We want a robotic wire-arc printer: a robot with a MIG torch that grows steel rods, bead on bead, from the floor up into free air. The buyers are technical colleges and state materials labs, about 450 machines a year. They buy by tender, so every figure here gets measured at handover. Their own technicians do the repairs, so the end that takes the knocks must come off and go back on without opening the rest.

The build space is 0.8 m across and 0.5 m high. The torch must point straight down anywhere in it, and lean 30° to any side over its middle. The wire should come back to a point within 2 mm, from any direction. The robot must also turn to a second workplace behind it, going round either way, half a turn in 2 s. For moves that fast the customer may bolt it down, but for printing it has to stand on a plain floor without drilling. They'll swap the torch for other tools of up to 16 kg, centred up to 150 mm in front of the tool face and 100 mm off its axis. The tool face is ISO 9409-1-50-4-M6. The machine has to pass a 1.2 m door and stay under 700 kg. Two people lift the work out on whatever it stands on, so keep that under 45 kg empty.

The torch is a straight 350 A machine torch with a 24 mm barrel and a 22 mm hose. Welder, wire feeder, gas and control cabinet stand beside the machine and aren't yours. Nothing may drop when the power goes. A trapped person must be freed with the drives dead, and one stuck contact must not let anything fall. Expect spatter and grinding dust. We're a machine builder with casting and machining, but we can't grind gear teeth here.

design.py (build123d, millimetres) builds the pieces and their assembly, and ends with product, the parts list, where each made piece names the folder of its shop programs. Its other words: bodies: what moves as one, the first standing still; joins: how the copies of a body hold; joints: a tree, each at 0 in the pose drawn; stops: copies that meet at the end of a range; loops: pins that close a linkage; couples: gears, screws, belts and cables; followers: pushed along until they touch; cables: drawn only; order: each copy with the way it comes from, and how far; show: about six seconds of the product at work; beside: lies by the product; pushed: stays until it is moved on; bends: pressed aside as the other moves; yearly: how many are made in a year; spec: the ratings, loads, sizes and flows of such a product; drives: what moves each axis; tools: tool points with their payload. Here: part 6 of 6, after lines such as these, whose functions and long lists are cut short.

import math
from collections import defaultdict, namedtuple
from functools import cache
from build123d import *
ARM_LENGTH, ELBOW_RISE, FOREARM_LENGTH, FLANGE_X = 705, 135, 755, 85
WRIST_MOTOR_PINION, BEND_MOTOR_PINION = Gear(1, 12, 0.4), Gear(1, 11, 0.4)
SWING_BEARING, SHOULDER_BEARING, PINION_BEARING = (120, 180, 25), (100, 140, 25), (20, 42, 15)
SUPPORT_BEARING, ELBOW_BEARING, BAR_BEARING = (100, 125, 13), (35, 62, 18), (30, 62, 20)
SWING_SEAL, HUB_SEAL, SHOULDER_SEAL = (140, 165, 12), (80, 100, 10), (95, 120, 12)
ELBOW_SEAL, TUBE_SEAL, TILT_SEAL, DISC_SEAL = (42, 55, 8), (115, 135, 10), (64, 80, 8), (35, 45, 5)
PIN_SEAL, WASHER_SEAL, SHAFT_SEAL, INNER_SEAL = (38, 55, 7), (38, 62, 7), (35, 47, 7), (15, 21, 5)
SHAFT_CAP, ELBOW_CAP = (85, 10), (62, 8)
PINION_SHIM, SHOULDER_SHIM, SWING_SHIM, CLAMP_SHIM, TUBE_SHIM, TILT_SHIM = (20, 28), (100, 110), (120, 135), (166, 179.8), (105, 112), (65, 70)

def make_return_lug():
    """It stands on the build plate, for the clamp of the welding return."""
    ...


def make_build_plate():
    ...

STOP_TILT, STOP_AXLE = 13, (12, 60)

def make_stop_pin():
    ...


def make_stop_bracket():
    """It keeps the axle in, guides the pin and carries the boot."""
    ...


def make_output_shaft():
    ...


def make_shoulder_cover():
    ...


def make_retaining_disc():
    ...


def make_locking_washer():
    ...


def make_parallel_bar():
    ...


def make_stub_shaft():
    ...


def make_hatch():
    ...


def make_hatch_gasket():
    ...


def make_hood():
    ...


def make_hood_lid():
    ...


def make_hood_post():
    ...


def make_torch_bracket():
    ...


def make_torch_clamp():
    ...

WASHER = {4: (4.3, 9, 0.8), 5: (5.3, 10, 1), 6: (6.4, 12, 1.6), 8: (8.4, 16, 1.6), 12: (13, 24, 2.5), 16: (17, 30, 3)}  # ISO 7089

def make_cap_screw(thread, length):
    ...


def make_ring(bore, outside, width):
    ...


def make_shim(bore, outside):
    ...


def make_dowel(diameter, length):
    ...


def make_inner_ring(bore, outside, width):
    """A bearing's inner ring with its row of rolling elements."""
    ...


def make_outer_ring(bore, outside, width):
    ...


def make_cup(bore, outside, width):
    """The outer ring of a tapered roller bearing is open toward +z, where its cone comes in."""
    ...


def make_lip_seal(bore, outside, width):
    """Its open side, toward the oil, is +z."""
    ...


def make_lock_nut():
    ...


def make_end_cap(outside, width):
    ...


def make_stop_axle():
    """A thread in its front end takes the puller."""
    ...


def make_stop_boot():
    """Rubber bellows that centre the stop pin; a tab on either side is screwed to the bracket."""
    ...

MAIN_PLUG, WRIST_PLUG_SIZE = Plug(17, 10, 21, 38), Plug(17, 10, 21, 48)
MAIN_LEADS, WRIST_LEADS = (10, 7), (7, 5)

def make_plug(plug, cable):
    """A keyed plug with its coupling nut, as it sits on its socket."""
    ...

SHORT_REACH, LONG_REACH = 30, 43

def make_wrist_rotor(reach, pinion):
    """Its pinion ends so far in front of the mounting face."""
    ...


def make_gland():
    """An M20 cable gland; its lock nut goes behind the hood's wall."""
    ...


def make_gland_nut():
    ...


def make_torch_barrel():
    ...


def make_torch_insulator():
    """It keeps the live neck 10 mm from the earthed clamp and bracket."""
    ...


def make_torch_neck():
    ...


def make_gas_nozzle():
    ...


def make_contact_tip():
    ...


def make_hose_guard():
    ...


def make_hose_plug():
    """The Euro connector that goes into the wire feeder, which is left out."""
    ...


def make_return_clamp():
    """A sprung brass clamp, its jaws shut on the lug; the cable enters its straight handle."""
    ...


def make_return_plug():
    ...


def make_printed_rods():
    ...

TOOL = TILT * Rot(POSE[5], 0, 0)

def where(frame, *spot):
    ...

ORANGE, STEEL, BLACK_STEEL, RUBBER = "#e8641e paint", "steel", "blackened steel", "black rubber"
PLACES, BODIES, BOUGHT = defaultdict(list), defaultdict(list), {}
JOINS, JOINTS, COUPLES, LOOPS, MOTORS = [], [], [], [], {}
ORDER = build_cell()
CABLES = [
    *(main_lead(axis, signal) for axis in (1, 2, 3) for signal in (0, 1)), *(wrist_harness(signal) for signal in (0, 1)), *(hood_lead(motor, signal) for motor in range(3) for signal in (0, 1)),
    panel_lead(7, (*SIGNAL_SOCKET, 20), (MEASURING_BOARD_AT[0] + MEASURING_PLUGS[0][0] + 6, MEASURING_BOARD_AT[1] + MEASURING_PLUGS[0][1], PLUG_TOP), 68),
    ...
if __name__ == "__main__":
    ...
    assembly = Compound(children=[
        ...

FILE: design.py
        *[at * make_wrist_rotor(LONG_REACH, BEND_MOTOR_PINION) for at in PLACES["Long wrist rotor"]],  # Long wrist rotor
        *[at * make_hood_post() for at in PLACES["Hood post"]],  # Hood post
        *[at * make_hood() for at in PLACES["Hood"]],  # Hood
        *[at * make_gland() for at in PLACES["Cable gland"]],  # Cable gland
        *[at * make_gland_nut() for at in PLACES["Gland nut"]],  # Gland nut
        *[at * make_ring(*WASHER[8]) for at in PLACES["Washer M8"]],  # Washer M8
        *[at * make_cap_screw(8, 150) for at in PLACES["Screw M8x150"]],  # Screw M8x150
        *[at * make_plug(WRIST_PLUG_SIZE, WRIST_LEADS[0]) for at in PLACES["Wrist motor plug"]],  # Wrist motor plug
        *[at * make_plug(WRIST_PLUG_SIZE, WRIST_LEADS[1]) for at in PLACES["Wrist resolver plug"]],  # Wrist resolver plug
        *[at * make_hood_lid() for at in PLACES["Hood lid"]],  # Hood lid
        *[at * make_cap_screw(5, 12) for at in PLACES["Painted screw M5x12"]],  # Painted screw M5x12
        *[at * make_hatch_gasket() for at in PLACES["Hatch gasket"]],  # Hatch gasket
        *[at * make_hatch() for at in PLACES["Hatch"]],  # Hatch
        *[at * make_cap_screw(6, 20) for at in PLACES["Bright screw M6x20"]],  # Bright screw M6x20
        *[at * make_stub_shaft() for at in PLACES["Stub shaft"]],  # Stub shaft
        *[at * make_lip_seal(*ELBOW_SEAL) for at in PLACES["Lip seal 42x55x8"]],  # Lip seal 42x55x8
        *[at * make_inner_ring(*ELBOW_BEARING) for at in PLACES["Elbow bearing inner ring"]],  # Elbow bearing inner ring
        *[at * make_outer_ring(*ELBOW_BEARING) for at in PLACES["Elbow bearing outer ring"]],  # Elbow bearing outer ring
        *[at * make_lock_nut() for at in PLACES["Lock nut"]],  # Lock nut
        *[at * make_end_cap(*ELBOW_CAP) for at in PLACES["Elbow cap"]],  # Elbow cap
        *[at * make_parallel_bar() for at in PLACES["Parallel bar"]],  # Parallel bar
        *[at * make_lip_seal(*PIN_SEAL) for at in PLACES["Lip seal 38x55x7"]],  # Lip seal 38x55x7
        *[at * make_inner_ring(*BAR_BEARING) for at in PLACES["Bar bearing inner ring"]],  # Bar bearing inner ring
        *[at * make_outer_ring(*BAR_BEARING) for at in PLACES["Bar bearing outer ring"]],  # Bar bearing outer ring
        *[at * make_lip_seal(*WASHER_SEAL) for at in PLACES["Lip seal 38x62x7"]],  # Lip seal 38x62x7
        *[at * make_locking_washer() for at in PLACES["Locking washer"]],  # Locking washer
        *[at * make_dowel(10, 24) for at in PLACES["Dowel 10x24"]],  # Dowel 10x24
        *[at * make_lip_seal(*SHOULDER_SEAL) for at in PLACES["Lip seal 95x120x12"]],  # Lip seal 95x120x12
        *[at * make_inner_ring(*SHOULDER_BEARING) for at in PLACES["Shoulder bearing inner ring"]],  # Shoulder bearing inner ring
        *[at * make_cup(*SHOULDER_BEARING) for at in PLACES["Shoulder bearing outer ring"]],  # Shoulder bearing outer ring
        *[at * make_output_shaft() for at in PLACES["Output shaft"]],  # Output shaft
        *[at * make_cap_screw(12, 50) for at in PLACES["Screw M12x50"]],  # Screw M12x50
        *[at * make_end_cap(*SHAFT_CAP) for at in PLACES["Shaft cap"]],  # Shaft cap
        *[at * make_shim(*SHOULDER_SHIM) for at in PLACES["Shim 100x110"]],  # Shim 100x110
        *[at * make_shoulder_cover() for at in PLACES["Shoulder cover"]],  # Shoulder cover
        *[at * make_cap_screw(10, 35) for at in PLACES["Painted screw M10x35"]],  # Painted screw M10x35
        *[at * make_retaining_disc() for at in PLACES["Retaining disc"]],  # Retaining disc
        *[at * make_ring(*WASHER[16]) for at in PLACES["Bright washer M16"]],  # Bright washer M16
        *[at * make_cap_screw(16, 80) for at in PLACES["Bright screw M16x80"]],  # Bright screw M16x80
        *[at * make_stop_pin() for at in PLACES["Stop pin"]],  # Stop pin
        *[at * make_stop_axle() for at in PLACES["Stop axle"]],  # Stop axle
        *[at * make_stop_bracket() for at in PLACES["Stop bracket"]],  # Stop bracket
        *[at * make_cap_screw(8, 20) for at in PLACES["Bright screw M8x20"]],  # Bright screw M8x20

        *[at * make_stop_boot() for at in PLACES["Stop boot"]],  # Stop boot
        *[at * make_ring(*WASHER[4]) for at in PLACES["Bright washer M4"]],  # Bright washer M4
        *[at * make_cap_screw(4, 8) for at in PLACES["Bright screw M4x8"]],  # Bright screw M4x8
        *[at * make_dowel(6, 14) for at in PLACES["Dowel 6x14"]],  # Dowel 6x14
        *[at * make_torch_bracket() for at in PLACES["Torch bracket"]],  # Torch bracket
        *[at * make_cap_screw(6, 30) for at in PLACES["Bright screw M6x30"]],  # Bright screw M6x30
        *[at * make_torch_clamp() for at in PLACES["Torch clamp"]],  # Torch clamp
        *[at * make_torch_barrel() for at in PLACES["Torch barrel"]],  # Torch barrel
        *[at * make_torch_insulator() for at in PLACES["Torch insulator"]],  # Torch insulator
        *[at * make_torch_neck() for at in PLACES["Torch neck"]],  # Torch neck
        *[at * make_gas_nozzle() for at in PLACES["Gas nozzle"]],  # Gas nozzle
        *[at * make_contact_tip() for at in PLACES["Contact tip"]],  # Contact tip
        *[at * make_cap_screw(6, 45) for at in PLACES["Bright screw M6x45"]],  # Bright screw M6x45
        *[at * make_hose_guard() for at in PLACES["Hose guard"]],  # Hose guard
        *[at * make_hose_plug() for at in PLACES["Hose plug"]],  # Hose plug
        *[at * make_build_plate() for at in PLACES["Build plate"]],  # Build plate
        *[at * make_return_lug() for at in PLACES["Return lug"]],  # Return lug
        *[at * make_return_clamp() for at in PLACES["Return clamp"]],  # Return clamp
        *[at * make_return_plug() for at in PLACES["Return plug"]],  # Return plug
        *[at * make_printed_rods() for at in PLACES["Printed rods"]],  # Printed rods
    ])

MADE = {
    ("ductile iron", ORANGE): "Foot, Pan, Gear housing, Shoulder cover, Crank, Parallel bar, Forearm tube, Tilt housing",
    ("aluminium A356", ORANGE): "Lower arm, Upper housing, Hood, Wrist housing, Side cover, Motor cover",  # solution-treated and aged to T6
    ("aluminium 6061-T6", ORANGE): "Motor plate, Far cover, Hood post, Hatch",
    ("aluminium 5052-H32", ORANGE): "Hood lid, Connector panel",
    ("aluminium 6061-T6", "aluminium"): "Torch bracket, Torch clamp",
    ("case-hardening steel 16MnCr5", STEEL): "Output wheel, Slow pinion, Middle wheel, Fast pinion, First wheel, Roll wheel, Roll pinion, Roll first wheel, Bend wheel, Turn wheel, Bend gear, Turn gear, Side gear, Bend side gear, Crown pinion, Crown wheel, Crown hub, Mitre driver, Spindle",
    ("steel C45", STEEL): "Swing hub, Seal collar, Output shaft, Stub shaft, Bar pin, Locking washer, Outer shaft, Inner shaft, Cartridge, Trunnion, Mitre carrier, Nose ring, Tool disc, End washer",
    ("steel C45", ORANGE): "Clamp ring",
    ("steel C45", "zinc steel"): "Stop pin",
    ("mild steel S235", "zinc steel"): "Stop bracket, Harness bracket, Bottom plate",
    ("mild steel S235", ORANGE): "Harness guard",
    ("mild steel S235", STEEL): "Cartridge plate, Retaining disc, Build plate, Return lug",
    ("mild steel S235", "#8b8782 paint"): "Deck",
    ("mild steel S235", "#2e2e2e paint"): "Beam, Gusset",
    ("mild steel S235", "#8a8a84 paint"): "Jack bracket",
    ("rubber NBR", RUBBER): "Bottom gasket, Panel gasket, Motor gasket, Hatch gasket",
    ("rubber NBR", "#c8962d plastic"): "Damper",
    ("FR4", "green plastic"): "Brake release board"}
# Rated and peak N m, degrees a second. Motor and gears could give 800 N m on axes 1 to 3, 68 on axis 4, 56 on axis 5 and 47 on axis 6;
# the drives limit the current to these estimates.
DRIVES = {1: (800, 1200, 150), 2: (800, 1600, 150), 3: (500, 750, 150), 4: (50, 75, 360), 5: (50, 75, 360), 6: (25, 40, 450)}
SHOW = ((0, -8, 4, 0, -6, 0, 1), (45, -30, 10, -70, -20, 120, 1.5), (20, -12, -8, -36, -10, 410, 1.5), (0, -6, 3, 0, -4, 0, 1.3), (0, 0, 0, 0, 0, 0, 0.7))

product = {
    "name": "Six-axis parallel-bar arm with a MIG torch for printing metal rods",
    "yearly": 450,
    "pieces": {**{name: {"folder": name.lower().replace(" ", "_"), "material": material, "finish": finish} for (material, finish), names in MADE.items() for name in names.split(", ")}, **BOUGHT},
    "bodies": dict(BODIES),
    "joins": JOINS,
    "joints": JOINTS,
    "loops": LOOPS,
    "couples": COUPLES,
    "stops": [{"joint": "stop pin", "at": end, "between": ["Stop pin-1", "Foot-1"]} for end in (-STOP_TILT, STOP_TILT)],
    "followers": [{"joint": "stop pin", "between": ["Stop pin-1", "Pan-1"], "pushed": True}],
    "bends": [["Stop boot-1", "Stop pin-1"]],
    "drives": [{"joint": f"axis {axis}", "by": MOTORS[axis], "rated": rated, "peak": peak, "speed": speed, "brake": True, **({"with": f"axis {2 if axis == 3 else 4}"} if axis in (3, 5, 6) else {})} for axis, (rated, peak, speed) in DRIVES.items()],
    "tools": [{"on": "Tool disc-1", "at": where(TOOL, FLANGE_X, 0, 0), "payload_kg": 16}],
    # Rails, all from the cabinet, which is left out with its stop buttons, contactors and fuses. A stop drops the brake rail; the drives hold the arm until the brakes
    # have closed, and are then cut. The power socket's 24 poles: 18 for the motors' phases, one each for the brake rail, the release rail, its read-back and their 0 V, and 2 spare.
    #   drives 1-3, 3 x 260 V, 7 A rated, 16 A peak: power socket, one 10 mm cable (4 x 2.5 + 2 x 0.75) to the plug of each main motor and its brake;
    #   drives 4-6, 3 x 260 V, 2 A rated, 5 A peak: power socket, one 12 mm harness to the hood, one screened 7 mm lead (4 x 0.5 + 2 x 0.25) to the plug of each wrist motor and its brake;
    #   brakes, 24 V 3 A, switched: power socket, 6 mm lead (4 x 1) to J1.2 of the brake release board, where six diodes share it out and a 40 V suppressor
    #   across each coil lets its brake close at once; each brake's two cores run from the board, as a 3 mm lead, into its motor's cable;
    #   release, 24 V 3 A, never switched (an outside supply on the same two poles serves too): the same lead to J1.1. A brake is freed only while the enable button and its own,
    #   in series, are both held; the cabinet reads the bus between them back on J1.4, and starts no drive while it is live, so that one stuck contact shows and drops nothing;
    #   earth: power socket, 5 mm lead to a screw of its own in the foot, and one core of each motor's cable;
    #   measuring, 24 V 0.3 A and serial link: signal socket, 7 mm lead to the measuring board (7.2 V battery), which feeds the six resolvers
    #   by one 7 mm cable to each main motor, and by one 12 mm harness and three 5 mm leads to the wrist motors, each with its plug;
    #   welding, 15-30 V 250 A with wire and gas: Euro connector, 22 mm hose to the torch, which its barrel and insulator keep from the arm;
    #   back through arc, rods, build plate, lug, clamp and a 16 mm cable to the welder, which is left out.
    "cables": CABLES,
    "beside": ["Build plate-1", "Printed rods-1", "Return lug-1", "Return clamp-1", "Return plug-1", "Hose plug-1"],
    "order": ORDER,
    "show": [{"move": {f"axis {axis}": angle for axis, angle in enumerate(angles, 1)}, "seconds": seconds} for *angles, seconds in SHOW],
    "spec": {"grams": 380000 + 205000 + 38000 + 2000},
}
